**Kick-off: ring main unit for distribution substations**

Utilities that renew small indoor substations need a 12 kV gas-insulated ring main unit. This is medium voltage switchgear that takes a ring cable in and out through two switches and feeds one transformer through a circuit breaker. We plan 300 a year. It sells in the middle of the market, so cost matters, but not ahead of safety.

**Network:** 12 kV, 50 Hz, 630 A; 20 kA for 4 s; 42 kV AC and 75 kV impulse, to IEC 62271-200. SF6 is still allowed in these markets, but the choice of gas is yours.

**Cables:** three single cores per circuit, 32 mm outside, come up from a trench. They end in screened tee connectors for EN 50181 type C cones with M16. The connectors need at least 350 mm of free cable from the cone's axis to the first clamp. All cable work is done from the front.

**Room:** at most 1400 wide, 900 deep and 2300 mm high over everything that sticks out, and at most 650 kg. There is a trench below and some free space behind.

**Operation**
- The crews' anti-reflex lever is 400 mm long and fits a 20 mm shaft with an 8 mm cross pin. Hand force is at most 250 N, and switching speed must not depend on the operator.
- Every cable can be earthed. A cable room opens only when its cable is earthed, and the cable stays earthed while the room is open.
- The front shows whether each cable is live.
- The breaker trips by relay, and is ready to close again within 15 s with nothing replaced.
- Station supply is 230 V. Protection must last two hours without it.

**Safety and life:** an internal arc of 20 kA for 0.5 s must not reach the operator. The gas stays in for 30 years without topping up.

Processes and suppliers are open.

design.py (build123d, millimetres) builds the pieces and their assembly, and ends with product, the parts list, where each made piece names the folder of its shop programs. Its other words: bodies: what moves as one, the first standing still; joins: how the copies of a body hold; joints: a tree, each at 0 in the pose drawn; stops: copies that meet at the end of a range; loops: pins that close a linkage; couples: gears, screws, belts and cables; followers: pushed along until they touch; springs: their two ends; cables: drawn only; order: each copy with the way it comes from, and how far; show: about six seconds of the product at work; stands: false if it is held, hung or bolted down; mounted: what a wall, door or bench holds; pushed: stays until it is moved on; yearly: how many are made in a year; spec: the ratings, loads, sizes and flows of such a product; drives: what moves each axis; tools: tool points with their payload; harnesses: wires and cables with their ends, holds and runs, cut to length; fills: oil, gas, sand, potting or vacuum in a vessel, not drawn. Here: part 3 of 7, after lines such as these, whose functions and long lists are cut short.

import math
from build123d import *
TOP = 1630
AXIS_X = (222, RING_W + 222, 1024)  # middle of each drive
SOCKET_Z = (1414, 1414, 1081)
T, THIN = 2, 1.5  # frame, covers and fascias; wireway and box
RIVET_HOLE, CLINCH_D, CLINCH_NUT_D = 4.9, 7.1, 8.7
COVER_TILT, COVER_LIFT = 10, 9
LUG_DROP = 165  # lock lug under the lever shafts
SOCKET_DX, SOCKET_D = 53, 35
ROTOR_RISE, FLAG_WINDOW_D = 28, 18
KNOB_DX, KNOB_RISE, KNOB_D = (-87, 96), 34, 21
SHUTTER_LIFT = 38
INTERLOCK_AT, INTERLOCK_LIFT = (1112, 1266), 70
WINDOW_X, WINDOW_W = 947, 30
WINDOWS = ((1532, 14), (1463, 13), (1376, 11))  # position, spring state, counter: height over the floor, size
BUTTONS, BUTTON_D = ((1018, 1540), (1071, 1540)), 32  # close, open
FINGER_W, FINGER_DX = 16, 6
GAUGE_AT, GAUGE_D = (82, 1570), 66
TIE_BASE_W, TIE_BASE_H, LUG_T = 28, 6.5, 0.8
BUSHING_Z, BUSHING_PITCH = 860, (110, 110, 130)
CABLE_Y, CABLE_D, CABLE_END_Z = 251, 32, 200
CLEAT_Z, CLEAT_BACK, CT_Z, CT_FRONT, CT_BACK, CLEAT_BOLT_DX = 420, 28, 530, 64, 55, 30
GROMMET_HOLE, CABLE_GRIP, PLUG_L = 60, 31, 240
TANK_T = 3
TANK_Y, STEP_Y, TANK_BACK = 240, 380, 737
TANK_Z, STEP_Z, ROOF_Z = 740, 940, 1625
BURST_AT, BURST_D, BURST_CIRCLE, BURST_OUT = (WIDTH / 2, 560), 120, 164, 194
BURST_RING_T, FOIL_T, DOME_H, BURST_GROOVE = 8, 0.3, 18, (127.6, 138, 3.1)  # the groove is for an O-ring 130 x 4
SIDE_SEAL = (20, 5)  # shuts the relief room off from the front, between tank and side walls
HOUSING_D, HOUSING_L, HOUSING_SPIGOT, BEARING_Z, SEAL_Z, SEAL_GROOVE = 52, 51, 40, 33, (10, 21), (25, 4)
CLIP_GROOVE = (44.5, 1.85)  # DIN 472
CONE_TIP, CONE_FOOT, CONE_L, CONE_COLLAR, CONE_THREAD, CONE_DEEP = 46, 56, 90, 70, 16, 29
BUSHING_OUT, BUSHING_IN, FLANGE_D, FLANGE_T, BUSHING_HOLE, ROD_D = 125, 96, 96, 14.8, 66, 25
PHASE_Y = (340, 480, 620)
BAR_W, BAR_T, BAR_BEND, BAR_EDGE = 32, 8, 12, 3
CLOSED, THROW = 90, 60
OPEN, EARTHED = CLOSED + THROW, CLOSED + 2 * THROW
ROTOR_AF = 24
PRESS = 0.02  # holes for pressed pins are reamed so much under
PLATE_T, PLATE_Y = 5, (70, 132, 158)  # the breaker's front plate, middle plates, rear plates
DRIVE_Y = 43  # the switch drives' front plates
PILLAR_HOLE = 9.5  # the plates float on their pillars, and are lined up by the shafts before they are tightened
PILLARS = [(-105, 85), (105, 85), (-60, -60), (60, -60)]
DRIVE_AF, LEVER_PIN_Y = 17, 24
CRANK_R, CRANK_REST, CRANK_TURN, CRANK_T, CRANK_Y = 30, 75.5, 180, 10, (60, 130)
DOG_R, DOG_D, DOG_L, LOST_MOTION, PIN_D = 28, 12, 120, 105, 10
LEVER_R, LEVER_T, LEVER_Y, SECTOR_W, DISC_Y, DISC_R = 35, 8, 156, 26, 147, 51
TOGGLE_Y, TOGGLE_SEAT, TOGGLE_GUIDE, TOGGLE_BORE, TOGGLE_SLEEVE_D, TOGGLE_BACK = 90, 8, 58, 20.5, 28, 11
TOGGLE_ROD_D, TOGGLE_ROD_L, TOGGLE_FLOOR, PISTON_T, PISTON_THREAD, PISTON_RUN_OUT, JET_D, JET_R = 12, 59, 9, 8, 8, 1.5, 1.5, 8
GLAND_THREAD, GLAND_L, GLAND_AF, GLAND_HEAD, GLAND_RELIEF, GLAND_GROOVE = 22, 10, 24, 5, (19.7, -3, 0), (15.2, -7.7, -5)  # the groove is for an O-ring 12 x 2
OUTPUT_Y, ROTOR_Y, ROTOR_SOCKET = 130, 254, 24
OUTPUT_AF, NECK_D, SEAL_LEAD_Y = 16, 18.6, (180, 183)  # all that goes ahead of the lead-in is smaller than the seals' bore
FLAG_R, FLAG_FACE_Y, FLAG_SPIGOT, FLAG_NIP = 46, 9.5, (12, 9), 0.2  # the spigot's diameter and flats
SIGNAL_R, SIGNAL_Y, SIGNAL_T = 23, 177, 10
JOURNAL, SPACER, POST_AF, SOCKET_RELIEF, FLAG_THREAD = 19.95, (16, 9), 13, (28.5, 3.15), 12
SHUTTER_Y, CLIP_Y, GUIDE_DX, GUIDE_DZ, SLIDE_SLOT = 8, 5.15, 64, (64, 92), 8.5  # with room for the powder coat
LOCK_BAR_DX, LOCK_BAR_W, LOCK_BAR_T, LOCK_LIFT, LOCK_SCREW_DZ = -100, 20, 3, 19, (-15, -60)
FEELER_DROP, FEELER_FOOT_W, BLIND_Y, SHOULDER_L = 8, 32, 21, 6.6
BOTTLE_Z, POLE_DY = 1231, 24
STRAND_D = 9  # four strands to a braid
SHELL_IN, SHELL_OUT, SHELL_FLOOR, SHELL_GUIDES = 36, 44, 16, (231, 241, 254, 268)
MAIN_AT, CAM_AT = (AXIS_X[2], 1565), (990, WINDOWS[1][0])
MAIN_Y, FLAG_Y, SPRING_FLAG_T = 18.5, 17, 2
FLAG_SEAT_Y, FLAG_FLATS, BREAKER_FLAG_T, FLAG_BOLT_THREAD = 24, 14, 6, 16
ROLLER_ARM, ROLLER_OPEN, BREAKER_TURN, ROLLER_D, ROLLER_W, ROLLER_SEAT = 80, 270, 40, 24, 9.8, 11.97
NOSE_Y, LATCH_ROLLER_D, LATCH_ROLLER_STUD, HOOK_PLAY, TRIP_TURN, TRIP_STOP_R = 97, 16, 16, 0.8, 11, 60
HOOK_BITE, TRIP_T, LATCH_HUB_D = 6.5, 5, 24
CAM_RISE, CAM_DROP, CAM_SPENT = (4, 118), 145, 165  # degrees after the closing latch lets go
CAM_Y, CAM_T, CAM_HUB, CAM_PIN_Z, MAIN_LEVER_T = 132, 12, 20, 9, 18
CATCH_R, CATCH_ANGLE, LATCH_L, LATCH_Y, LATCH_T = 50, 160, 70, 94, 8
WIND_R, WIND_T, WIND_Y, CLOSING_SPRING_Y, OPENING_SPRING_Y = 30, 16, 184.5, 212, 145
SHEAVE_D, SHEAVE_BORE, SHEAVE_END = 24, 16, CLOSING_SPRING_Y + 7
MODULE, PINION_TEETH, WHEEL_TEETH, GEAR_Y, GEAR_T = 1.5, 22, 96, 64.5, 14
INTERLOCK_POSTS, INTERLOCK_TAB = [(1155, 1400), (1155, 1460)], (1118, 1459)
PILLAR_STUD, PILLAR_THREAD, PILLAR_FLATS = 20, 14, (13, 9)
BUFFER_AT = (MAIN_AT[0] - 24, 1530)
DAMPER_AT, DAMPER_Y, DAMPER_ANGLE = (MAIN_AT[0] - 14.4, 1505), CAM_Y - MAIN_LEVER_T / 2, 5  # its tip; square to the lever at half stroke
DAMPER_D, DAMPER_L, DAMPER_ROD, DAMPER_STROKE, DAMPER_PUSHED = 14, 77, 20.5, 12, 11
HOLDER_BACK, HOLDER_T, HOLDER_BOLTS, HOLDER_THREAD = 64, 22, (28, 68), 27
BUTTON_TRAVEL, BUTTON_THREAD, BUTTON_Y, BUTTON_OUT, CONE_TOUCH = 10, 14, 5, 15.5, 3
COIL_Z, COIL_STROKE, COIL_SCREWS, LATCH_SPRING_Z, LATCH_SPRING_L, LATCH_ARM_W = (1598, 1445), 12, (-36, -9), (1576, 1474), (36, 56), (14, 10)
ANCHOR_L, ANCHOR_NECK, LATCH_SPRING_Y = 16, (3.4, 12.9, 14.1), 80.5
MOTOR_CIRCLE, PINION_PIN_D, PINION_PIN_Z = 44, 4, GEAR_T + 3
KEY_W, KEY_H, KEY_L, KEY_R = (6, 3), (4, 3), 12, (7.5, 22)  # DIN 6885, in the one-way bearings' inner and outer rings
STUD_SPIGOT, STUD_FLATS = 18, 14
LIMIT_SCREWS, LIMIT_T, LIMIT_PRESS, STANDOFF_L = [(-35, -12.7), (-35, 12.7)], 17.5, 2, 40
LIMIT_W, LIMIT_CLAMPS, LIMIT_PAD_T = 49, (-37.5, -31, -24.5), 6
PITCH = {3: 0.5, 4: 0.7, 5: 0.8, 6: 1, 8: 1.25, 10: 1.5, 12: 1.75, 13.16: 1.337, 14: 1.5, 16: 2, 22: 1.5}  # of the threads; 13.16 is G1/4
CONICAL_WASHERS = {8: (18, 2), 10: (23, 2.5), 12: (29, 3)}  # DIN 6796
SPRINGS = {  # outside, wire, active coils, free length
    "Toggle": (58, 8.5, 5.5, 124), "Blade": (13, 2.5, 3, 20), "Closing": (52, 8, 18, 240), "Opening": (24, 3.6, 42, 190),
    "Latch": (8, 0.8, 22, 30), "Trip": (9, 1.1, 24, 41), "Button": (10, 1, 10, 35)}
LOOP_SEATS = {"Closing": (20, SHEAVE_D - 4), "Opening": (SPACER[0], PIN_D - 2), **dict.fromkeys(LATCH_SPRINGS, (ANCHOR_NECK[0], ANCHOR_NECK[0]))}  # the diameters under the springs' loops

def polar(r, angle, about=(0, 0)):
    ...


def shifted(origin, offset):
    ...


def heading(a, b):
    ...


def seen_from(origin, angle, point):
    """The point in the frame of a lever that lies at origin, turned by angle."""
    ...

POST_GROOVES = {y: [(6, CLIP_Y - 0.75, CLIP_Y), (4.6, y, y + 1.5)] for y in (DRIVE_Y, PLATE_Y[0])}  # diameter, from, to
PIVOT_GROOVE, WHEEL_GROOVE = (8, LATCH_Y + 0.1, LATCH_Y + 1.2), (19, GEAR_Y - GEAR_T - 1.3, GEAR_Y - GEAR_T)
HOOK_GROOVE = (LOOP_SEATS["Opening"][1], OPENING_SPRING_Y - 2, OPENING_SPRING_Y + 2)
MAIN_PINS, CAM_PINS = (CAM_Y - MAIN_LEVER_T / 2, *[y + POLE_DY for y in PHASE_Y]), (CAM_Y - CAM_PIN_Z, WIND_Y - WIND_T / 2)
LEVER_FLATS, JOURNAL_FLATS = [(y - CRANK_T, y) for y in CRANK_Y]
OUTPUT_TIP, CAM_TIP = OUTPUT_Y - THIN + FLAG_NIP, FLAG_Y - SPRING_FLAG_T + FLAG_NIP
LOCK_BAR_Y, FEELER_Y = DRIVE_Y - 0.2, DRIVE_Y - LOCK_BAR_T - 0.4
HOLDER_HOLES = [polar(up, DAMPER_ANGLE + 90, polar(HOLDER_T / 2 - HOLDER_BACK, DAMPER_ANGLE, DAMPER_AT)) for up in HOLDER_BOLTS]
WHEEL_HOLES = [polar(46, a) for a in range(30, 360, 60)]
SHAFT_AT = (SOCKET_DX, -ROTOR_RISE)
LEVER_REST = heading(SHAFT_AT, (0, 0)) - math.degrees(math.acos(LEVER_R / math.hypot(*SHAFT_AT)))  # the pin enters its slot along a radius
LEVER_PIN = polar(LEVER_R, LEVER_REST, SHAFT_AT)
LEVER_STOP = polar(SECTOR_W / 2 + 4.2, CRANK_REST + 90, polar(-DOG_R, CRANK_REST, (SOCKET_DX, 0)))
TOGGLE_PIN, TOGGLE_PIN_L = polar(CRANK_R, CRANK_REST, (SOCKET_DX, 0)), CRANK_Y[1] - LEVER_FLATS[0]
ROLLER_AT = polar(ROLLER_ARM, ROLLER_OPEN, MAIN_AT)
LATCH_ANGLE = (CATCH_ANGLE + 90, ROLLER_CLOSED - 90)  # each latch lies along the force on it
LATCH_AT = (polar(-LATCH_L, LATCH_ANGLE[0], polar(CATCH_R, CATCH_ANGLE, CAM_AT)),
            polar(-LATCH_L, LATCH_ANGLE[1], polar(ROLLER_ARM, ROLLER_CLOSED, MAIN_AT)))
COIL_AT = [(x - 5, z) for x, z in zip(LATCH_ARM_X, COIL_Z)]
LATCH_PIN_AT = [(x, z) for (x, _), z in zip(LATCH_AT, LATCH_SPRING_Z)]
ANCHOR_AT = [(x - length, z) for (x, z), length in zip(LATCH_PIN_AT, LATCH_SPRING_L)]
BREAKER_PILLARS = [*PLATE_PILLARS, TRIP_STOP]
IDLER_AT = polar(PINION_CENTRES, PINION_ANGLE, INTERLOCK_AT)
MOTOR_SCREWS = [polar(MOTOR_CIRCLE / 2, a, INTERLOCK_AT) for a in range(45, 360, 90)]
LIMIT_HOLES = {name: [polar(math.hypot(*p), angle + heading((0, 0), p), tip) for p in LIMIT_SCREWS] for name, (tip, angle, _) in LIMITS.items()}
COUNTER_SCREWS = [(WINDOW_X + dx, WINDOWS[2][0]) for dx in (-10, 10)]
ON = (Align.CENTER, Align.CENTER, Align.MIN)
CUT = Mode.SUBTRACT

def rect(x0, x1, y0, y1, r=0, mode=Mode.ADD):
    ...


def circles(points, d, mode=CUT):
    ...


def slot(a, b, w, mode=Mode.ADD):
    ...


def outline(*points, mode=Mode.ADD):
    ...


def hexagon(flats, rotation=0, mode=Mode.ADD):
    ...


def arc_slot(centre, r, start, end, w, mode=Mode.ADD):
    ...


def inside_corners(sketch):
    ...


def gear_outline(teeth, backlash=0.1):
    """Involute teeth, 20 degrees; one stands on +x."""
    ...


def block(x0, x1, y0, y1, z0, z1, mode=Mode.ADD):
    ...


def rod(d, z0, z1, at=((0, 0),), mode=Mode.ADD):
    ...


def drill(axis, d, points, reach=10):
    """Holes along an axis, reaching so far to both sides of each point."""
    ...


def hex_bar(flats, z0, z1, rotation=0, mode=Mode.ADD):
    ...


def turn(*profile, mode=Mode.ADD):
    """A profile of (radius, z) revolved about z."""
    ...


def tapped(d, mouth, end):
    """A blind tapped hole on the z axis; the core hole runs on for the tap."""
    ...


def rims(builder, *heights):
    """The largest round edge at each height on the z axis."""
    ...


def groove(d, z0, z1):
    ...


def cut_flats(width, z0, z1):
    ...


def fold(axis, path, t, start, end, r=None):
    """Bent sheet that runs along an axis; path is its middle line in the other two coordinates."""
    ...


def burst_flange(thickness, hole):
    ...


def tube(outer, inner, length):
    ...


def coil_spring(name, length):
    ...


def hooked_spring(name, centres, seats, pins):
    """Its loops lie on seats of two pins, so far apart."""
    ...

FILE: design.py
# Switch drives: one toggle spring between two lever shafts. Plates are drawn about the point between the shafts.


def drive_plate(shaft_hole, rotor_hole, dog_slots=True):
    rect(-122, 122, -75, 105, 8)
    circles(PILLARS, PILLAR_HOLE)
    circles([(-SOCKET_DX, 0), (SOCKET_DX, 0)], shaft_hole)
    circles([(0, ROTOR_RISE)], rotor_hole)
    if dog_slots:  # their ends stop the shafts
        arc_slot((SOCKET_DX, 0), DOG_R, CRANK_REST + 180.5, CRANK_REST + CRANK_TURN + 179.5, DOG_D + 0.5, CUT)
        arc_slot((-SOCKET_DX, 0), DOG_R, 0.5 - CRANK_REST - CRANK_TURN, -0.5 - CRANK_REST, DOG_D + 0.5, CUT)


def flag_opening():
    with BuildSketch() as sector:
        outline((0, 0), *[polar(3 * FLAG_R, 90 + k * (THROW + 16)) for k in (-1, 0, 1)])
        Circle(FLAG_R + 4, mode=Mode.INTERSECT)
        fillet(sector.vertices().sort_by(Axis.Y)[1:], 3)
    return Pos(0, ROTOR_RISE) * sector.sketch


def make_drive_front_plate():
    with BuildPart() as plate:
        with BuildSketch():
            drive_plate(23, FLAG_WINDOW_D + 12)
            add(flag_opening(), mode=CUT)
            circles([(s * GUIDE_DX, z) for s in (-1, 1) for z in GUIDE_DZ], 6)
            circles([(LOCK_BAR_DX, z) for z in LOCK_SCREW_DZ], 6)
        extrude(amount=PLATE_T)
    return plate.part


def make_drive_middle_plate():
    with BuildPart() as plate:
        with BuildSketch():
            drive_plate(18, 18)
            circles([(s * LEVER_STOP[0], LEVER_STOP[1]) for s in (-1, 1)], 8.2)
        extrude(amount=PLATE_T)
    return plate.part


def make_drive_rear_plate():
    with BuildPart() as plate:
        with BuildSketch():
            drive_plate(18, 24, dog_slots=False)
            circles([(s * LEVER_STOP[0], LEVER_STOP[1]) for s in (-1, 1)], 8 - PRESS)
            circles([seen_from((AXIS_X[0], SOCKET_Z[0]), 0, at) for at in LIMIT_HOLES["rotor 1"]], 4)
        extrude(amount=PLATE_T)
    return plate.part


def make_long_spacer():
    return tube(*SPACER, PLATE_Y[1] - DRIVE_Y - PLATE_T)


def make_short_spacer():
    return tube(*SPACER, PLATE_Y[2] - PLATE_Y[1] - PLATE_T)


def make_lever_shaft():
    """Front journal of a built-up crankshaft; z is the depth behind the fascia. The anti-reflex lever pushes its cross pin, and lets it run ahead."""
    with BuildPart() as shaft:
        rod(JOURNAL, 12, LEVER_FLATS[0])
        chamfer(rims(shaft, 12), 1)
        hex_bar(DRIVE_AF + PRESS, *LEVER_FLATS)
        drill("Y", 8 - PRESS, [(0, 0, LEVER_PIN_Y)], 12)
    return shaft.part


def make_crank_journal():
    """The rear journal, which also carries the drive lever; z is the depth behind the fascia."""
    end = PLATE_Y[2] + 12
    with BuildPart() as journal:
        rod(15.95, JOURNAL_FLATS[1], end)
        chamfer(rims(journal, end), 1)
        hex_bar(DRIVE_AF + PRESS, *JOURNAL_FLATS)
    return journal.part


def make_toggle_crank():
    """Dog and toggle pin are pressed into two of these, so that the spring can swing across the shaft's axis."""
    pins = [(-DOG_R, 0), (CRANK_R, 0)]
    with BuildPart() as crank:
        with BuildSketch():
            slot(*pins, 2 * DOG_D)
            Circle(18)
            hexagon(DRIVE_AF, mode=CUT)
            circles(pins, DOG_D - PRESS)
        extrude(amount=CRANK_T)
    return crank.part


def toggle_eye(d, length):
    """Seat and spigot for the spring."""
    outer, wire, *_ = SPRINGS["Toggle"]
    rim, spigot, end = outer / 2, outer / 2 - wire - 0.5, TOGGLE_SEAT + length
    turn((0, -TOGGLE_BACK), (rim - 3, -TOGGLE_BACK), (rim, 3 - TOGGLE_BACK), (rim, TOGGLE_SEAT), (spigot, TOGGLE_SEAT), (spigot, TOGGLE_SEAT + 6),
         (d / 2, TOGGLE_SEAT + 6), (d / 2, end - 1.5), (d / 2 - 0.5, end), (0, end))
    drill("Y", DOG_D + 0.1, [(0, 0, 0)], rim + 1)


def make_toggle_rod():
    shoulder = TOGGLE_SEAT + TOGGLE_ROD_L
    with BuildPart() as guide:
        toggle_eye(TOGGLE_ROD_D - 0.05, TOGGLE_ROD_L)
        rod(PISTON_THREAD, shoulder, shoulder + PISTON_T)
        chamfer(rims(guide, shoulder + PISTON_T), 0.6)
    return guide.part


def make_toggle_sleeve():
    """The cylinder of an oil dashpot, which takes what the blades leave of the spring's energy before the stops meet.
    A bubble of air makes room for the rod, and leaves the first millimetres of each throw free."""
    mouth = TOGGLE_SEAT + TOGGLE_GUIDE
    with BuildPart() as guide:
        toggle_eye(TOGGLE_SLEEVE_D, TOGGLE_GUIDE)
        rod(TOGGLE_BORE, TOGGLE_FLOOR, mouth, mode=CUT)
        rod(GLAND_THREAD, mouth - GLAND_L - 1, mouth, mode=CUT)
    return guide.part


def make_toggle_piston():
    """Its two jets set the speed; they hardly resist the slow winding, or the blades' start."""
    with BuildPart() as piston:
        add(tube(TOGGLE_BORE - 0.06, PISTON_THREAD, PISTON_T))
        chamfer(rims(piston, 0, PISTON_T), 0.5)
        rod(JET_D, 0, PISTON_T, [(0, s * JET_R) for s in (-1, 1)], CUT)
    return piston.part


def make_toggle_gland():
    """Guides and seals the rod, and keeps the spring captive. It is screwed in with thread sealant, by a thin spanner between the coils. z = 0 on the sleeve's mouth."""
    with BuildPart() as gland:
        rod(GLAND_THREAD, -GLAND_L, 0)
        chamfer(rims(gland, -GLAND_L), 1)
        groove(*GLAND_RELIEF)
        hex_bar(GLAND_AF, 0, GLAND_HEAD)
        rod(TOGGLE_ROD_D, -GLAND_L, GLAND_HEAD, mode=CUT)
        rod(*GLAND_GROOVE, mode=CUT)
    return gland.part


def make_toggle_spring():
    """Of oil-tempered silicon-chromium wire. 1510 to 4210 N, 97 J, 84 N m at the lever. Closing or opening, it alone gives the rotor 48 N m or more while the blades rub with 32."""
    return coil_spring("Toggle", 2 * (TOGGLE_PIN[0] - TOGGLE_SEAT))


def make_drive_lever():
    """Loose on its shaft: the dog runs free in the slot until the spring is 15 degrees past dead centre."""
    start = CRANK_REST + 180 - LEVER_REST
    with BuildPart() as lever:
        with BuildSketch() as face:
            slot((0, 0), (LEVER_R, 0), 20)
            Circle(19)
            arc_slot((0, 0), DOG_R, start, start + LOST_MOTION, SECTOR_W)
            fillet(inside_corners(face), 2)
            arc_slot((0, 0), DOG_R, start + 0.2, start + LOST_MOTION - 0.2, DOG_D + 0.4, CUT)
            Circle(8, mode=CUT)
            circles([(LEVER_R, 0)], PIN_D - PRESS)
        extrude(amount=LEVER_T / 2, both=True)
    return lever.part


def make_slotted_disc():
    """Either lever turns it by a radial slot; the curved slot then locks the other lever."""
    r, a, w = math.hypot(*LEVER_PIN), heading((0, 0), LEVER_PIN), PIN_D + 0.5
    with BuildPart() as disc:
        with BuildSketch():
            Circle(DISC_R)
            for angle, start in ((a, a - THROW - 0.5), (180 - a, 180 - a)):
                slot(polar(math.hypot(*SHAFT_AT) - LEVER_R - 0.5, angle), polar(DISC_R + 2, angle), w, CUT)
                arc_slot((0, 0), r + 0.2, start, start + THROW + 0.5, w + 0.4, CUT)
            hexagon(OUTPUT_AF, mode=CUT)
        extrude(amount=LEVER_T)
    return disc.part


def make_output_shaft():
    """z is the depth behind the fascia; the rotor is bonded into its socket. Flats key the flag and the signal cam."""
    inside, end, tip, neck = TANK_Y + 2 * TANK_T + 0.5, ROTOR_Y + ROTOR_SOCKET, FLAG_SPIGOT[0] / 2, NECK_D / 2
    with BuildPart() as shaft:
        turn((0, OUTPUT_TIP), (tip, OUTPUT_TIP), (tip, OUTPUT_Y), (7.2, OUTPUT_Y), (7.975, OUTPUT_Y + 0.8), (7.975, DISC_Y), (neck, DISC_Y),
             (neck, SEAL_LEAD_Y[0]), (10, SEAL_LEAD_Y[1]), (10, inside), (19, inside), (19, end), (0, end))
        fillet(rims(shaft, end), 3)
        cut_flats(FLAG_SPIGOT[1], OUTPUT_TIP, OUTPUT_Y)
        cut_flats(OUTPUT_AF + PRESS, DISC_Y, SIGNAL_Y)
        hex_bar(OUTPUT_AF + PRESS, DISC_Y - LEVER_T, DISC_Y)
        hex_bar(ROTOR_AF + 0.1, ROTOR_Y, end, OPEN, CUT)
        rod(SOCKET_RELIEF[0], ROTOR_Y, ROTOR_Y + SOCKET_RELIEF[1], mode=CUT)
        tapped(5, OUTPUT_TIP, OUTPUT_TIP + FLAG_THREAD)
    return shaft.part


def make_signal_cam():
    """Its lobe lies along the blades, and presses the auxiliary switch when they are closed."""
    hub, nose = 17, 8
    flank = math.degrees(math.acos((hub - nose) / (SIGNAL_R - nose)))
    with BuildPart() as cam:
        with BuildSketch():
            Circle(hub)
            circles([(SIGNAL_R - nose, 0)], 2 * nose, Mode.ADD)
            outline(polar(hub, flank), polar(hub, -flank), polar(nose, -flank, (SIGNAL_R - nose, 0)), polar(nose, flank, (SIGNAL_R - nose, 0)))
            add(Rot(0, 0, -OPEN) * two_flats(NECK_D + 0.2, OUTPUT_AF + 0.2), mode=CUT)
        extrude(amount=SIGNAL_T)
        drill("X", 5, [(-hub, 0, SIGNAL_T / 2)])
    return cam.part


def flag_hole():
    return two_flats(FLAG_SPIGOT[0] + 0.2, FLAG_SPIGOT[1] + 0.2)


def make_switch_flag():
    """Reaches over the toggle spring from the output shaft to the window."""
    h, length = THIN / 2, OUTPUT_Y - FLAG_FACE_Y
    with BuildPart() as flag:
        fold("X", [(0, h), (FLAG_R, h), (FLAG_R, length - h), (0, length - h)], THIN, -6, 6)
        rod(FLAG_WINDOW_D + 8, length - THIN, length)
        rod(20, 0, THIN)
        extrude(flag_hole(), THIN, mode=CUT)
    return flag.part


def slide_slot(x, low, high, mode=CUT):
    """Its ends stop on posts of 8 at these heights."""
    play = (SLIDE_SLOT - 8) / 2
    slot((x, low + play), (x, high - play), SLIDE_SLOT, mode)


def shutter(side):
    knob, top = KNOB_DX[side > 0], GUIDE_DZ[1] + 10
    x0, x1 = sorted((side * (SOCKET_DX - SOCKET_D / 2 - 2.5), knob + side * 14))
    with BuildPart() as plate:
        fold("X", [(-SHUTTER_LIFT / 2, T / 2), (top + 1.5 * T, T / 2), (top + 1.5 * T, -11)], T, x0, x1)
        with BuildSketch():
            slide_slot(side * GUIDE_DX, GUIDE_DZ[0] - SHUTTER_LIFT, GUIDE_DZ[1], Mode.ADD)
            circles([(knob, KNOB_RISE)], 5.2, Mode.ADD)
        extrude(amount=T, mode=CUT)
    return plate.part


def make_earth_shutter():
    return shutter(-1)


def make_switch_shutter():
    return shutter(1)


def make_slider_knob():
    with BuildPart() as knob:
        rod(KNOB_D, 12, 26)
        fillet(knob.edges().filter_by(GeomType.CIRCLE), 2)
        rod(12, 0, 12)
        tapped(5, 0, FLAG_THREAD)
    return knob.part


def guide_post(plate):
    """z is the depth behind the fascia; a wave washer under the clip keeps the slider where it is put."""
    end = plate + PLATE_T + 1.5
    with BuildPart() as post:
        rod(8, 3, SHUTTER_Y)
        hex_bar(POST_AF, SHUTTER_Y, plate)
        rod(6, plate, end)
        chamfer(rims(post, 3, end), 0.6)
        for cut in POST_GROOVES[plate]:
            groove(*cut)
    return post.part


def make_guide_post():
    return guide_post(DRIVE_Y)


def make_long_guide_post():
    return guide_post(PLATE_Y[0])


def make_lock_bar():
    """It leaves the cover's lug in the last 2 of its lift, when the blades are in the earth contacts."""
    x, h = LOCK_BAR_DX, LOCK_BAR_W / 2
    arm = polar(DOG_R, CRANK_REST)[1] + DOG_D / 2 - LOCK_LIFT
    with BuildPart() as bar:
        with BuildSketch():
            rect(x - h, x + h, 2 - LUG_DROP - LOCK_LIFT, arm + 13, 2)
            rect(x - h, -SOCKET_DX - 3, arm, arm + 13, 2)  # the earth dog lifts this arm
            for z in LOCK_SCREW_DZ:
                slide_slot(x, z - LOCK_LIFT - COVER_LIFT, z)
        extrude(amount=LOCK_BAR_T)
    return bar.part


def make_cover_feeler():
    """Stands on the cover's lug. With the cover off it drops, and its blind keeps the lever off the earth shaft: the cable stays earthed, and the switch locked."""
    x, half, h = LOCK_BAR_DX, LOCK_BAR_W / 2, LOCK_BAR_T / 2
    knee, out, edge = 12, FEELER_Y - BLIND_Y, JOURNAL / 2 + 1 + FEELER_DROP
    with BuildPart() as feeler:
        fold("X", [(-LUG_DROP, h), (knee, h), (knee, out), (edge + 22, out)], LOCK_BAR_T, x - half, x + half)
        with BuildSketch():
            rect(x - FEELER_FOOT_W / 2, x + FEELER_FOOT_W / 2, -LUG_DROP, 12 - LUG_DROP, 1)
        extrude(amount=LOCK_BAR_T)
        with BuildSketch(Plane.XY.offset(out - h)):
            rect(x, 8 - SOCKET_DX, edge, edge + 22, 2)
        extrude(amount=LOCK_BAR_T)
        with BuildSketch():
            for z in LOCK_SCREW_DZ:
                slide_slot(x, z - COVER_LIFT - 1, z + FEELER_DROP, Mode.ADD)
        extrude(amount=LOCK_BAR_T, mode=CUT)
    return feeler.part


# Breaker drive: motor-wound closing spring, cam and two latches


def breaker_plate():
    rect(858, 1172, 1191, 1618, 10)
    slot(BREAKER_PILLARS[1], (CAM_AT[0], BREAKER_PILLARS[1][1]), 36)  # reaches out to the opening spring's anchor
    circles(BREAKER_PILLARS, PILLAR_HOLE)
    circles([MAIN_AT, CAM_AT], 23)


def make_breaker_front_plate():
    with BuildPart() as plate:
        with BuildSketch():
            breaker_plate()
            circles([INTERLOCK_AT], 32.1)
            circles(MOTOR_SCREWS, 5.5)
            with Locations(IDLER_AT):
                add(stud_spigot(0.1), mode=CUT)
            circles(BUTTONS, 12)
            circles(LATCH_AT, 8)
            circles(INTERLOCK_POSTS, 6)
            circles(ANCHOR_AT, 5 - PRESS)
            circles(LIMIT_HOLES["interlock"] + LIMIT_HOLES["latch"], 4)
            circles([*[(x + dx, z) for x, z in COIL_AT for dx in COIL_SCREWS], *COUNTER_SCREWS], 4.5)
        extrude(amount=PLATE_T)
    return plate.part

def make_breaker_rear_plate():
    with BuildPart() as plate:
        with BuildSketch():
            breaker_plate()
            circles([INTERLOCK_AT], 60)
            circles([BUFFER_AT], 12 - PRESS)
            circles(HOLDER_HOLES, 10.5)
            circles(LIMIT_HOLES["spring"] + LIMIT_HOLES["breaker"], 4)
        extrude(amount=PLATE_T)
    return plate.part


def make_breaker_pillar():
    """Screws the rear plate to the tank, so that the springs stay anchored while the front plate is off. z is the depth behind the fascia."""
    start, end = PLATE_Y[0] + PLATE_T, PLATE_Y[2] + PILLAR_STUD
    with BuildPart() as pillar:
        rod(SPACER[0], start, PLATE_Y[2])
        rod(8, PLATE_Y[2], end)
        chamfer(rims(pillar, end), 0.8)
        cut_flats(PILLAR_FLATS[0], start, start + PILLAR_FLATS[1])
        tapped(8, start, start + PILLAR_THREAD)
    return pillar.part


def make_breaker_shaft():
    """z is the depth behind the fascia."""
    seat = TANK_Y - BEARING_Z
    with BuildPart() as shaft:
        rod(JOURNAL, MAIN_Y, PHASE_Y[2] + POLE_DY + SHELL_OUT + 2)
        chamfer(shaft.edges().filter_by(GeomType.CIRCLE), 1.5)
        rod(20, seat - 12, seat)
        drill("X", 6 - PRESS, [(0, 0, y) for y in MAIN_PINS], 12)
        cut_flats(FLAG_FLATS, MAIN_Y, FLAG_SEAT_Y)
        tapped(8, MAIN_Y, MAIN_Y + FLAG_BOLT_THREAD)
    return shaft.part


def make_main_lever():
    end = polar(ROLLER_ARM, ROLLER_OPEN)
    with BuildPart() as lever:
        with BuildSketch() as face:
            slot((0, 0), end, 28)
            Circle(20)
            fillet(face.vertices().sort_by_distance((*polar(14, ROLLER_OPEN), 0))[:2], 10)
            Circle(10, mode=CUT)
            circles([end], ROLLER_SEAT)
        extrude(amount=MAIN_LEVER_T)
        drill("X", 6, [(0, 0, MAIN_LEVER_T / 2)], 21)
    return lever.part


def make_roller_pin():
    """z is the depth behind the fascia: head for the latch roller, race of the cam roller's needles, lever seat, tail for the opening spring."""
    end = OPENING_SPRING_Y + 8
    with BuildPart() as pin:
        rod(16, NOSE_Y, CAM_Y - MAIN_LEVER_T - ROLLER_W - 0.4)
        rod(12, NOSE_Y, CAM_Y)
        rod(PIN_D, CAM_Y, end)
        chamfer(rims(pin, NOSE_Y, end), 0.5)
        groove(*HOOK_GROOVE)
        tapped(6, NOSE_Y, NOSE_Y + LATCH_ROLLER_STUD + 2)
    return pin.part


def make_damper_holder():
    """About the damper's axis, with its foot toward -x; the step clears the opening spring."""
    seat = PLATE_Y[2] - DAMPER_Y
    with BuildPart() as holder:
        with BuildSketch() as face:
            rect(-HOLDER_BOLTS[1] - 10, 11, -10, 9.5, 3)
            rect(-HOLDER_BOLTS[1] - 10, 10 - HOLDER_BOLTS[0], 0, seat)
            fillet(inside_corners(face), 4.5)
            Circle(DAMPER_D / 2, mode=CUT)  # M14 x 1.5
        extrude(amount=HOLDER_T)
        for d, depth in ((10, HOLDER_THREAD), (8.5, HOLDER_THREAD + 2 * PITCH[10])):
            drill("Y", d, [(-x, seat, HOLDER_T / 2) for x in HOLDER_BOLTS], depth)
    return holder.part


def wheel_seat():
    """For a one-way bearing, with key and circlip; z is the depth behind the fascia."""
    start = GEAR_Y - GEAR_T - 4
    turn((0, start), (9.2, start), (10.005, start + 0.8), (10.005, GEAR_Y), (0, GEAR_Y))
    groove(*WHEEL_GROOVE)
    with BuildSketch(Plane.YZ.offset(KEY_R[0])) as keyway:
        with Locations((0, GEAR_Y - GEAR_T / 2)):
            SlotOverall(KEY_L, KEY_W[0], rotation=90)
    extrude(keyway.sketch, KEY_H[0], mode=CUT)


def make_cam_shaft():
    """z is the depth behind the fascia."""
    with BuildPart() as shaft:
        rod(FLAG_SPIGOT[0], CAM_TIP, GEAR_Y)
        cut_flats(FLAG_SPIGOT[1], CAM_TIP, FLAG_Y)
        rod(JOURNAL, GEAR_Y, WIND_Y)
        chamfer(rims(shaft, WIND_Y), 1)
        wheel_seat()
        drill("X", 6 - PRESS, [(0, 0, y) for y in CAM_PINS], 12)
        tapped(5, CAM_TIP, CAM_TIP + FLAG_THREAD)
    return shaft.part


def cam_point(angle):
    """Where the roller touches the cam, so many degrees after the closing latch lets go."""

    def centre(a):
        share = min(max((a - CAM_RISE[0]) / (CAM_RISE[1] - CAM_RISE[0]), 0), 1)
        lever = ROLLER_OPEN + BREAKER_TURN * (1 - math.cos(math.pi * share)) / 2
        return seen_from(CAM_AT, CAM_SPENT - a, polar(ROLLER_ARM, lever, MAIN_AT))

    return polar(ROLLER_D / 2 + 0.05, heading(centre(angle - 0.01), centre(angle + 0.01)) + 90, centre(angle))


def make_closing_cam():
    start, end = CAM_RISE
    heel = polar(math.hypot(*cam_point(0)), heading((0, 0), cam_point(CAM_DROP)))
    with BuildPart() as cam:
        with BuildSketch(Plane.XY.offset(CAM_HUB)) as face:
            with BuildLine():
                Spline(*[cam_point(a) for a in range(start, end + 1, 6)])
                ThreePointArc(cam_point(end), cam_point((end + CAM_DROP) / 2), cam_point(CAM_DROP))
                Line(cam_point(CAM_DROP), heel)
                ThreePointArc(heel, cam_point(-90), cam_point(start))
            make_face()
            for corner, r in ((heel, 8), (cam_point(CAM_DROP), 4)):
                fillet(face.vertices().sort_by_distance((*corner, 0))[0], r)
            circles([polar(CATCH_R, CATCH_ANGLE - CAM_SPENT)], PIN_D - PRESS)
        extrude(amount=CAM_T)
        rod(40, 0, CAM_HUB)
        rod(20, 0, CAM_HUB + CAM_T, mode=CUT)
        drill("X", 6, [(0, 0, CAM_PIN_Z)], 21)
    return cam.part


def make_spring_crank():
    with BuildPart() as crank:
        with BuildSketch() as face:
            slot((0, 0), (0, -WIND_R), 28)
            Circle(20)
            fillet(face.vertices().sort_by_distance((0, -14, 0))[:2], 10)
            Circle(10, mode=CUT)
            circles([(0, -WIND_R)], 12)
        extrude(amount=WIND_T)
        drill("X", 6, [(0, 0, WIND_T / 2)], 21)
    return crank.part


def make_crank_pin():
    """z is the depth behind the fascia."""
    head = SHEAVE_END + 0.2
    with BuildPart() as pin:
        rod(12.04, WIND_Y - WIND_T, WIND_Y)
        rod(SHEAVE_BORE - 0.05, WIND_Y, head)
        rod(20, head, head + 3)
        chamfer(rims(pin, WIND_Y - WIND_T, head + 3), 0.8)
    return pin.part


def make_spring_sheave():
    """The closing spring's hook lies in its groove while the crank pin turns inside it. z is the depth behind the fascia."""
    with BuildPart() as sheave:
        rod(SHEAVE_D, WIND_Y + 0.2, SHEAVE_END)
        chamfer(sheave.edges().filter_by(GeomType.CIRCLE), 0.8)
        rod(SHEAVE_BORE, WIND_Y, SHEAVE_END, mode=CUT)
        with Locations((0, 0, CLOSING_SPRING_Y)):
            Torus(LOOP_SEATS["Closing"][1] / 2 + 4, 4, mode=CUT)
    return sheave.part


CLOSING_PINS, OPENING_PINS = [BREAKER_PILLARS[0], shifted(CAM_AT, (0, -WIND_R))], [BREAKER_PILLARS[1], ROLLER_AT]


def make_closing_spring():
    return hooked_spring("Closing", math.dist(*CLOSING_PINS), LOOP_SEATS["Closing"], (20, SHEAVE_D))  # 435 to 2070 N; 69 J on the cam's rise, for 34 J of springs and 14 to 28 J of friction


def make_opening_spring():
    return hooked_spring("Opening", math.dist(*OPENING_PINS), LOOP_SEATS["Opening"], (SPACER[0], PIN_D))  # 240 to 485 N; holds open with 19 N m against 11 of gas and weight


def make_latch_spring():
    return hooked_spring("Latch", LATCH_SPRING_L[0], LOOP_SEATS["Latch"], (5, 5))  # 5 N


def make_trip_spring():
    return hooked_spring("Trip", LATCH_SPRING_L[1], LOOP_SEATS["Trip"], (5, 5))  # 25 to 43 N; throws the hook in while the cam still dwells


def latch_hub(k):
    """Hub, and the upright arm on which coil and return spring work. Gives the button's place."""
    pivot, angle = LATCH_AT[k], LATCH_ANGLE[k]
    far = max(COIL_Z[k], LATCH_SPRING_Z[k], key=lambda z: abs(z - pivot[1]))
    Circle(LATCH_HUB_D / 2)
    slot((0, 0), seen_from(pivot, angle, (pivot[0], far + math.copysign(6, far - pivot[1]))), LATCH_ARM_W[k])
    return seen_from(pivot, angle, BUTTONS[k])


def latch_holes(k):
    Circle(5, mode=CUT)
    circles([seen_from(LATCH_AT[k], LATCH_ANGLE[k], LATCH_PIN_AT[k])], 5 - PRESS)


def make_closing_latch():
    """A prop against the cam's pin, 15 degrees past the spring's dead centre."""
    with BuildPart() as latch:
        with BuildSketch() as face:
            x, y = latch_hub(0)
            rect(0, LATCH_L - PIN_D / 2 - 0.1, -11, 2.5, 0.5)
            rect(x + CONE_TOUCH, 2, 0, y + 6, 2)
            fillet(inside_corners(face), 3.5)
            latch_holes(0)
        extrude(amount=LATCH_T)
    return latch.part


def make_trip_latch():
    """A light hook that falls in behind the latch roller as the breaker closes. Its face is curved about the pivot, and bites deeper than it rebounds.
    It holds 830 N, and the coil frees it with 33 N."""
    r = LATCH_ROLLER_D / 2
    hook, throat = LATCH_L + r + HOOK_PLAY, LATCH_L - r - 3
    with BuildSketch() as tooth:
        rect(hook - 1, hook, -HOOK_BITE, 0)
        Circle(hook, mode=CUT)
    with BuildPart() as latch:
        with BuildSketch(Plane.XY.offset(LATCH_T - TRIP_T)) as face:
            x, y = latch_hub(1)
            outline((0, -11), (x - 12, y + CONE_TOUCH), (x + 7, y + CONE_TOUCH), (throat, r + 2), (hook, r + 2), (hook, -HOOK_BITE), (hook + 2, -HOOK_BITE),
                    (hook + 20, r), (hook + 6, r + 14), (throat - 4, r + 14), (0, 10))
            fillet(inside_corners(face), 3.5)
            add(tooth.sketch)
            latch_holes(1)
        extrude(amount=TRIP_T)
        add(tube(LATCH_HUB_D, 10, LATCH_T))
    return latch.part


def make_limit_pad():
    """Sets the anti-pumping switch level with the closing latch: the motor does not wind while the latch is held open."""
    with BuildPart() as pad:
        with BuildSketch():
            slot(*LIMIT_SCREWS, 18)
            circles(LIMIT_SCREWS, 5)
        extrude(amount=LIMIT_PAD_T)
    return pad.part


def make_latch_pivot():
    """z is the depth behind the fascia."""
    start, end = PLATE_Y[0] - 9.5, LATCH_Y + 3.5
    with BuildPart() as pivot:
        rod(8, start, LATCH_Y)
        hex_bar(POST_AF, PLATE_Y[0] + PLATE_T, LATCH_Y - LATCH_T - 0.1)
        rod(9.95, PLATE_Y[0] + PLATE_T, end)
        chamfer(rims(pivot, start, end), 0.8)
        groove(*PIVOT_GROOVE)
    return pivot.part


def make_button_guide():
    """z is the depth behind the fascia."""
    nose = BUTTON_Y + BUTTON_TRAVEL
    with BuildPart() as guide:
        rod(14, nose, PLATE_Y[0])
        rod(16, nose, nose + 24)
        rod(12.03, PLATE_Y[0], PLATE_Y[0] + PLATE_T)
        rod(6.1, nose, PLATE_Y[0] + PLATE_T, mode=CUT)
        rod(10.5, nose, nose + 20, mode=CUT)
    return guide.part


def make_button_rod():
    """z is the depth behind the fascia."""
    tip, shoulder = BUTTON_Y - BUTTON_THREAD + 2, PLATE_Y[0] + PLATE_T
    with BuildPart() as plunger:
        rod(6, tip, shoulder)
        rod(4.03, shoulder, shoulder + 8)
        chamfer(rims(plunger, tip, shoulder + 8), 0.6)
    return plunger.part


def make_button_cone():
    """Swings a latch aside."""
    with BuildPart() as cone:
        turn((2, 0), (9, 0), (9, 1), (2.6, 11.5), (2, 11.5))
    return cone.part


def make_button():
    with BuildPart() as cap:
        rod(BUTTON_D, 0, BUTTON_Y + BUTTON_OUT)
        fillet(cap.edges().sort_by(Axis.Z)[-1], 3)
        tapped(6, 0, BUTTON_THREAD)
    return cap.part


def make_button_spring():
    return coil_spring("Button", 20 + BUTTON_TRAVEL)  # 7 to 21 N


def make_pinion():
    with BuildPart() as pinion:
        extrude(gear_outline(PINION_TEETH), GEAR_T, dir=(0, 0, 1))
        rod(26, GEAR_T, GEAR_T + 14)
        hex_bar(13, GEAR_T + 14, GEAR_T + 30)  # for the hand crank
        rod(12, 0, 22.5, mode=CUT)
        drill("Y", PINION_PIN_D, [(0, 0, PINION_PIN_Z)], 14)
    return pinion.part


def make_gear_wheel():
    with BuildPart() as wheel:
        extrude(gear_outline(WHEEL_TEETH), GEAR_T, dir=(0, 0, 1))
        with BuildSketch():
            Circle(46.98 / 2)
            rect(0, KEY_R[1] + KEY_H[1] + 0.2, -KEY_W[1] / 2, KEY_W[1] / 2)
            circles(WHEEL_HOLES, 25, Mode.ADD)
        extrude(amount=GEAR_T, mode=CUT)
    return wheel.part


def two_flats(d, flats):
    with BuildSketch() as spigot:
        Circle(d / 2)
        Rectangle(2 * d, flats, mode=Mode.INTERSECT)
    return spigot.sketch


def stud_spigot(play=0):
    """Its flats take the backstop's torque into the plate."""
    return Rot(0, 0, 90) * two_flats(STUD_SPIGOT + play, STUD_FLATS + play)


def make_idler_stud():
    """z is the depth behind the fascia."""
    with BuildPart() as stud:
        wheel_seat()
        rod(26, GEAR_Y, PLATE_Y[0])
        extrude(Plane.XY.offset(PLATE_Y[0]) * stud_spigot(), PLATE_T - 0.5)
        rod(12, PLATE_Y[0], PLATE_Y[0] + 22)
        chamfer(rims(stud, PLATE_Y[0] + 22), 1.2)
    return stud.part


def make_spring_flag():
    with BuildPart() as flag:
        with BuildSketch():
            Circle(60)
            add(flag_hole(), mode=CUT)
        extrude(amount=SPRING_FLAG_T)
    return flag.part


def make_breaker_flag():
    """Shows open or closed; its tail stands over the interlock slider while the breaker is closed."""
    middle = heading(MAIN_AT, (WINDOW_X, WINDOWS[0][0])) - BREAKER_TURN / 2
    tail = [(0, 0), polar(26, -65), polar(55, -88), polar(127, -87)]
    with BuildPart() as flag:
        with BuildSketch() as face:
            outline((0, 0), polar(140, middle - 29), polar(140, middle + 29))
            Circle(101, mode=Mode.INTERSECT)
            Circle(65, mode=CUT)
            fillet(face.vertices(), 4)
            slot((0, 0), polar(70, middle), 11)
            Circle(15)
            for a, b in zip(tail, tail[1:]):
                slot(a, b, 10)
            add(two_flats(JOURNAL + 0.1, FLAG_FLATS + 0.1), mode=CUT)
        extrude(amount=BREAKER_FLAG_T)
    return flag.part


def make_interlock_slider():
    """About its knob. Down, its foot bars the disconnector's shutters, and its tab holds the closing circuit's switch on.
    From 3 of lift on, the switch is off and the finger stands between the close button and its guide: the button stops after 2, and would free its latch after 4."""
    (x, low), (_, high) = [seen_from(INTERLOCK_AT, 0, at) for at in INTERLOCK_POSTS]
    edge, tip = seen_from(INTERLOCK_AT, 0, shifted(BUTTONS[0], (-FINGER_DX, -BUTTON_D / 2 - 1)))
    foot, tab, h = SOCKET_Z[2] + GUIDE_DZ[1] + 16 - INTERLOCK_AT[1], INTERLOCK_TAB[1] - INTERLOCK_AT[1], T / 2
    with BuildPart() as slider:
        with BuildSketch():
            rect(-22, x + 12, -56, tab - 8, 3)
            rect(x - 14, x + 12, low, high + 12, 3)
            rect(edge - FINGER_W, 0, low, low + 25, 3)
            rect(edge - FINGER_W, edge - 2 * T, low + 10, tip)
            rect(-45, -17, foot + 8, -16, 3)
            slide_slot(x, low - INTERLOCK_LIFT, high)
            Circle(2.6, mode=CUT)
        extrude(amount=T)
        fold("X", [(foot + 22, h), (foot, h), (foot, -11)], T, -165, -17)
        fold("X", [(tab - 12, h), (tab + h, h), (tab + h, -18)], T, -4, 22)
        fold("Y", [(edge - FINGER_W, h), (edge - h, h), (edge - h, SHUTTER_Y + 1 - BUTTON_Y - BUTTON_TRAVEL)], T, low + 45, tip)
    return slider.part


# Standard parts, to their catalogue sizes


def shank(d, length):
    turn((0, 0), (d / 2, 0), (d / 2, 0.5 - length), (d / 2 - 0.5, -length), (0, -length))


def make_button_screw(d, length):
    head, high, key = {3: (5.7, 1.65, 2), 4: (7.6, 2.2, 2.5), 5: (9.5, 2.75, 3), 6: (10.5, 3.3, 4)}[d]
    with BuildPart() as screw:
        turn((0, 0), (head / 2, 0), (head / 2, 0.15 * high), (0.4 * head, 0.6 * high), (0.24 * head, high), (0, high))
        shank(d, length)
        hex_bar(key, 0.4 * high, high, mode=CUT)
    return screw.part


def make_cap_screw(d, length):
    head, key = {5: (8.5, 4), 6: (10, 5), 16: (24, 14)}[d]
    with BuildPart() as screw:
        rod(head, 0, d)
        shank(d, length)
        hex_bar(key, 0.45 * d, d, mode=CUT)
    return screw.part


def make_bolt(d, length):
    flats, high = {6: (10, 4), 8: (13, 5.3), 10: (16, 6.4), 12: (18, 7.5)}[d]
    with BuildPart() as bolt:
        hex_bar(flats, 0, high)
        shank(d, length)
    return bolt.part


def make_nut(d):
    flats, high = {4: (7, 3.2), 6: (10, 5.2), 8: (13, 6.8), 10: (16, 8.4), 12: (18, 10.8)}[d]
    with BuildPart() as nut:
        hex_bar(flats, 0, high)
        rod(d, 0, high, mode=CUT)
    return nut.part


def make_flange_nut(d):
    flats, high, flange = {6: (10, 7.3, 14.2), 8: (13, 8, 17.9)}[d]
    with BuildPart() as nut:
        hex_bar(flats, 0, high)
        turn((0, 0), (flange / 2, 0), (flange / 2, 1.2), (flats / 2 - 0.5, 2.6), (0, 2.6))
        rod(d, 0, high, mode=CUT)
    return nut.part


def with_washer(screw, outer, t):
    """A screw that is sold with its washer captive under the head; z = 0 under the washer."""
    with BuildPart() as combined:
        add(Pos(Z=t) * screw)
        rod(outer, 0, t)
    return combined.part


def washer_bolt(d, length):
    return with_washer(make_bolt(d, length), *CONICAL_WASHERS[d])


def washer_nut(d):
    outer, t = CONICAL_WASHERS[d]
    with BuildPart() as nut:
        add(tube(outer, d + 0.4, t))
        add(Pos(Z=t) * make_nut(d))
    return nut.part


def make_clinch_nut():
    with BuildPart() as nut:
        turn((3, -0.9), (CLINCH_NUT_D / 2, -0.9), (CLINCH_NUT_D / 2, 0), (5.5, 0), (5.5, 4), (3, 4))
    return nut.part


def make_weld_stud(d, length):
    flange = {6: 7.5, 8: 9}[d] / 2
    with BuildPart() as stud:
        turn((0, 0), (flange, 0), (flange, 1), (d / 2, 1), (d / 2, length), (0, length))
    return stud.part


def make_blind_rivet(grip):
    with BuildPart() as rivet:
        turn((0, 0.5), (1.5, 0.5), (1.5, 1.3), (3.2, 1.1), (4.75, 0.5), (4.75, 0), (2.4, 0), (2.4, -grip), (3.2, -grip), (3.5, -grip - 1.9), (2.6, -grip - 4.8), (0, -grip - 4.8))
    return rivet.part


def make_pin(d, length):
    with BuildPart() as pin:
        rod(d, 0, length)
        chamfer(pin.edges().filter_by(GeomType.CIRCLE), 0.4)
    return pin.part


def make_anchor_pin():
    with BuildPart() as pin:
        add(make_pin(5, ANCHOR_L))
        groove(*ANCHOR_NECK)
    return pin.part


def make_set_screw():
    with BuildPart() as screw:
        shank(5, 8)
        hex_bar(2.5, -3, 0, mode=CUT)
    return screw.part


def make_tapping_screw():
    with BuildPart() as screw:
        turn((0, -9.5), (0.3, -9.5), (1.45, -7.2), (1.45, 0), (2.75, 0), (2.75, 1.1), (1.8, 2.2), (0, 2.2))
    return screw.part


def make_shoulder_screw():
    with BuildPart() as screw:
        turn((0, -5), (3, -5), (3, 0), (4, 0), (4, SHOULDER_L), (6.5, SHOULDER_L), (6.5, SHOULDER_L + 3), (0, SHOULDER_L + 3))
        hex_bar(4, SHOULDER_L + 0.5, SHOULDER_L + 3, mode=CUT)
    return screw.part


def make_e_clip(groove, t):
    with BuildPart() as clip:
        with BuildSketch():
            Circle(groove)
            Circle(groove / 2, mode=CUT)
            outline((0, 0), polar(3 * groove, -35), polar(3 * groove, 35), mode=CUT)
        extrude(amount=t)
    return clip.part


def make_bore_circlip():
    with BuildPart() as clip:
        with BuildSketch():
            Circle(CLIP_GROOVE[0] / 2)
            circles([(0.8, 0)], 38)
            circles([polar(18.6, a) for a in (-22, 22)], 5.6, Mode.ADD)
            outline((0, 0), polar(30, -14), polar(30, 14), mode=CUT)
            circles([polar(18.6, a) for a in (-22, 22)], 2.5)
        extrude(amount=1.75)
    return clip.part


def make_shaft_circlip():
    with BuildPart() as clip:
        with BuildSketch():
            circles([(-0.5, 0)], 23.2, Mode.ADD)
            circles([polar(11.6, a) for a in (-15, 15)], 3.8, Mode.ADD)
            Circle(WHEEL_GROOVE[0] / 2, mode=CUT)
            rect(0, 15, -1.2, 1.2, mode=CUT)
            circles([polar(11.6, a) for a in (-15, 15)], 2)
        extrude(amount=1.2)
    return clip.part


def make_key(ring):
    with BuildPart() as key:
        with BuildSketch(Plane.YZ):
            SlotOverall(KEY_L, KEY_W[ring], rotation=90)
        extrude(amount=KEY_H[ring])
    return key.part


def make_grommet(hole, bore, flange, panel):
    """z = 0 on the panel's face; the tapered nose snaps through from that side."""
    r, nose = hole / 2, -panel - 2
    with BuildPart() as grommet:
        turn((bore / 2, nose), (r - 0.5, nose), (r + 1, -panel), (r, -panel), (r, 0), (flange / 2, 0), (flange / 2, 2), (bore / 2, 2))
        fillet(grommet.edges().group_by(Axis.Z)[-1].filter_by(GeomType.CIRCLE), 0.8)
    return grommet.part


def make_tie_base():
    with BuildPart() as base:
        Box(TIE_BASE_W, TIE_BASE_W, 2.5, align=ON)
        Box(10, 10, TIE_BASE_H, align=ON)
        block(-2.7, 2.7, -5, 5, 2.5, TIE_BASE_H - 1.8, CUT)
    return base.part


def make_gland():
    with BuildPart() as gland:
        rod(16, -8, 8)
        hex_bar(19, 0, 5)
        hex_bar(19, 8, 16)
        rod(18.5, 16, 23)
        fillet(rims(gland, 23), 4)
        rod(7.1, -8, 23, mode=CUT)
    return gland.part


def make_gland_nut():
    with BuildPart() as nut:
        hex_bar(22, 0, 5)
        rod(16, 0, 5, mode=CUT)
    return nut.part


def make_o_ring(bore, cord):
    with BuildPart() as ring:
        Torus((bore + cord) / 2, cord / 2)
    return ring.part


def make_flanged_bush(bore, outer, length, flange):
    wall = (outer - bore) / 2
    with BuildPart() as bush:
        turn((bore / 2, wall), (flange / 2, wall), (flange / 2, 0), (outer / 2, 0), (outer / 2, wall - length), (bore / 2, wall - length))
    return bush.part


# Bought units


def make_braid_ferrule():
    with BuildPart() as ferrule:
        Box(BAR_W, 4 * STRAND_D, BAR_T, align=ON)
        fillet(ferrule.edges().filter_by(Axis.X), 3)
        rod(10.5, 0, BAR_T, mode=CUT)
    return ferrule.part


def make_bursting_disc():
    """The dome bulges toward the gas, and snaps through when it bursts."""
    with BuildPart() as foil:
        add(burst_flange(FOIL_T, 9))
        with BuildSketch(Plane.XZ):
            with BuildLine():
                for z in (0, FOIL_T):
                    TangentArc((0, z - DOME_H), (BURST_D / 2, z), tangent=(1, 0))
                for r, z in ((0, -DOME_H), (BURST_D / 2, 0)):
                    Line((r, z), (r, z + FOIL_T))
            make_face()
        revolve(axis=Axis.Z)
    return foil.part


def make_side_seal():
    with BuildPart() as seal:
        Box(SIDE_SEAL[1], SIDE_SEAL[0], TOP - TANK_Z, align=(Align.MIN, Align.CENTER, Align.MIN))
    return seal.part


def make_gas_gauge():
    with BuildPart() as gauge:
        rod(GAUGE_D, 14, 47)
        fillet(gauge.edges().sort_by(Axis.Z)[-1], 2)
        turn((0, 43), (GAUGE_D / 2 - 6, 43), (GAUGE_D / 2 - 4, 47), (0, 47), mode=CUT)
        hex_bar(17, 0, 14)
        rod(13.16, -12, 0)
    return gauge.part


def make_fill_valve():
    with BuildPart() as valve:
        hex_bar(24, 0, 10)
        rod(26, 10, 32)
        chamfer(valve.edges().sort_by(Axis.Z)[-1], 2)
        rod(13.16, -12, 0)
    return valve.part


def make_tee_plug():
    """On the bushing's axis, with z = 0 on the tank wall."""
    foot, cable = BUSHING_OUT - CONE_L, STEP_Y - CABLE_Y
    with BuildPart() as plug:
        rod(78, foot, 220)
        with Locations(Location((0, 0, cable), (90, 0, 0))):
            Cone(33, 22, PLUG_L, align=ON)
            Cylinder(CABLE_GRIP / 2, PLUG_L, align=ON, mode=CUT)
        turn((0, foot), (CONE_FOOT / 2, foot), (CONE_TIP / 2, BUSHING_OUT), (CONE_TIP / 2, 220), (0, 220), mode=CUT)
    return plug.part


def make_plug_cap():
    with BuildPart() as cap:
        turn((0, 155), (CONE_TIP / 2, 155), (CONE_TIP / 2, 220), (39, 220), (37, 236), (0, 236))
    return cap.part


def make_cable_tail():
    """z = 0 at the eye of its lug."""
    with BuildPart() as cable:
        rod(CABLE_D, CABLE_END_Z - BUSHING_Z, -90)
        rod(26, -90, -26)
        with BuildSketch(Plane.XZ):
            slot((0, -28), (0, 0), 30)
            Circle(8.5, mode=CUT)
        extrude(amount=4, both=True)
    return cable.part


def make_cable_cleat():
    with BuildPart() as cleat:
        with BuildSketch():
            rect(-40, 40, -16, CLEAT_BACK, 4)
            Circle(26)
            Circle(CABLE_D / 2, mode=CUT)
        extrude(amount=20, both=True)
        with BuildSketch(Plane.XZ.offset(16)):  # the heads of its own clamping screws
            circles([(s * CLEAT_BOLT_DX, 0) for s in (-1, 1)], 10, Mode.ADD)
        extrude(amount=6)
        drill("Y", 6, [(s * CLEAT_BOLT_DX, CLEAT_BACK, 0) for s in (-1, 1)], 12)
    return cleat.part


def make_current_transformer():
    with BuildPart() as core:
        with BuildSketch():
            Circle(52)
            rect(-42, 42, 0, CT_BACK, 4)
            Circle(25, mode=CUT)
        extrude(amount=25, both=True)
        block(-18, 18, -CT_FRONT, -45, -14, 14)  # secondary terminals
        drill("Z", 4.5, [(s * 5, 6 - CT_FRONT, 14) for s in (-1, 1)], 8)
        drill("Y", 6, [(s * CLEAT_BOLT_DX, CT_BACK, 0) for s in (-1, 1)], 12)
    return core.part


def make_cable_grommet():
    r = GROMMET_HOLE / 2
    with BuildPart() as grommet:
        turn((r - 5, -3), (r, -3), (r + 1.5, 0), (r, 0), (r, T), (r + 6, T), (r + 6, T + 3), (r - 1, T + 3), (CABLE_D / 2 + 3, 36), (CABLE_D / 2 + 3, 44),
             (CABLE_GRIP / 2, 44), (CABLE_GRIP / 2, 35), (r - 5, T + 2))
    return grommet.part


def make_motor_case():
    with BuildPart() as case:
        turn((6.05, 4), (16, 4), (16, 0), (28, 0), (28, -61.5), (26, -61.5), (26, -153.5), (0, -153.5), (0, -15), (6.05, -15))
        rod(5, -10, 0, [polar(MOTOR_CIRCLE / 2, a) for a in range(45, 360, 90)], CUT)
    return case.part


def make_motor_shaft():
    with BuildPart() as shaft:
        rod(12, -15, 32)
        drill("Y", PINION_PIN_D, [(0, 0, PLATE_Y[0] + PLATE_T - GEAR_Y + PINION_PIN_Z)], 7)
    return shaft.part


def make_clutch_inner_ring():
    with BuildPart() as ring:
        add(tube(29, 20, GEAR_T))
        block(0, KEY_R[0] + KEY_H[0] + 0.1, -KEY_W[0] / 2, KEY_W[0] / 2, 0, GEAR_T, CUT)
    return ring.part


def make_clutch_outer_ring():
    with BuildPart() as ring:
        add(tube(47, 29.1, GEAR_T))
        block(KEY_R[1], 24, -KEY_W[1] / 2, KEY_W[1] / 2, 0, GEAR_T, CUT)
    return ring.part


def make_cam_roller():
    return tube(ROLLER_D, 12.04, ROLLER_W)


def make_latch_roller():
    """z = 0 on the stud's shoulder."""
    with BuildPart() as roller:
        rod(6, -LATCH_ROLLER_STUD, 0)
        rod(12.5, 0, 12.2)
        rod(LATCH_ROLLER_D, 0.6, 11.6)
        hex_bar(4, 8.2, 12.2, mode=CUT)
    return roller.part


def make_damper_body():
    with BuildPart() as body:
        rod(DAMPER_D - 2 * PITCH[DAMPER_D], -DAMPER_L, 0)
        rod(DAMPER_D, 5.6 - DAMPER_L, -3)
        for s in (-1, 1):  # spanner flats
            block(-DAMPER_D, DAMPER_D, s * 0.37 * DAMPER_D, s * DAMPER_D, -DAMPER_L, 4.2 - DAMPER_L, CUT)
        rod(5, -24.1, 0, mode=CUT)
    return body.part


def make_damper_rod():
    with BuildPart() as piston:
        rod(4.8, -9.6, DAMPER_ROD)
        rod(10, DAMPER_ROD - 5, DAMPER_ROD)
        chamfer(rims(piston, DAMPER_ROD), 1.5)
    return piston.part


def make_damper_nut():
    with BuildPart() as nut:
        hex_bar(17, 0, 6)
        rod(DAMPER_D, 0, 6, mode=CUT)
    return nut.part


def make_coil_frame():
    """The plunger pushes along +x; y = 0 on the plate."""
    with BuildPart() as frame:
        block(-45, 0, 0, 24, -15, 15)
        drill("X", 5.2, [(0, 14, 0)], 46)
        drill("X", 10.2, [(-45, 14, 0)], 30)
        drill("Y", 4, [(dx, 0, 0) for dx in COIL_SCREWS], 6)
    return frame.part


def make_coil_plunger():
    with BuildPart() as plunger:
        rod(5, -30, 4.5)
        fillet(plunger.edges().sort_by(Axis.Z)[-1], 2)
        rod(10, -58, -15 - COIL_STROKE)
    return plunger.part
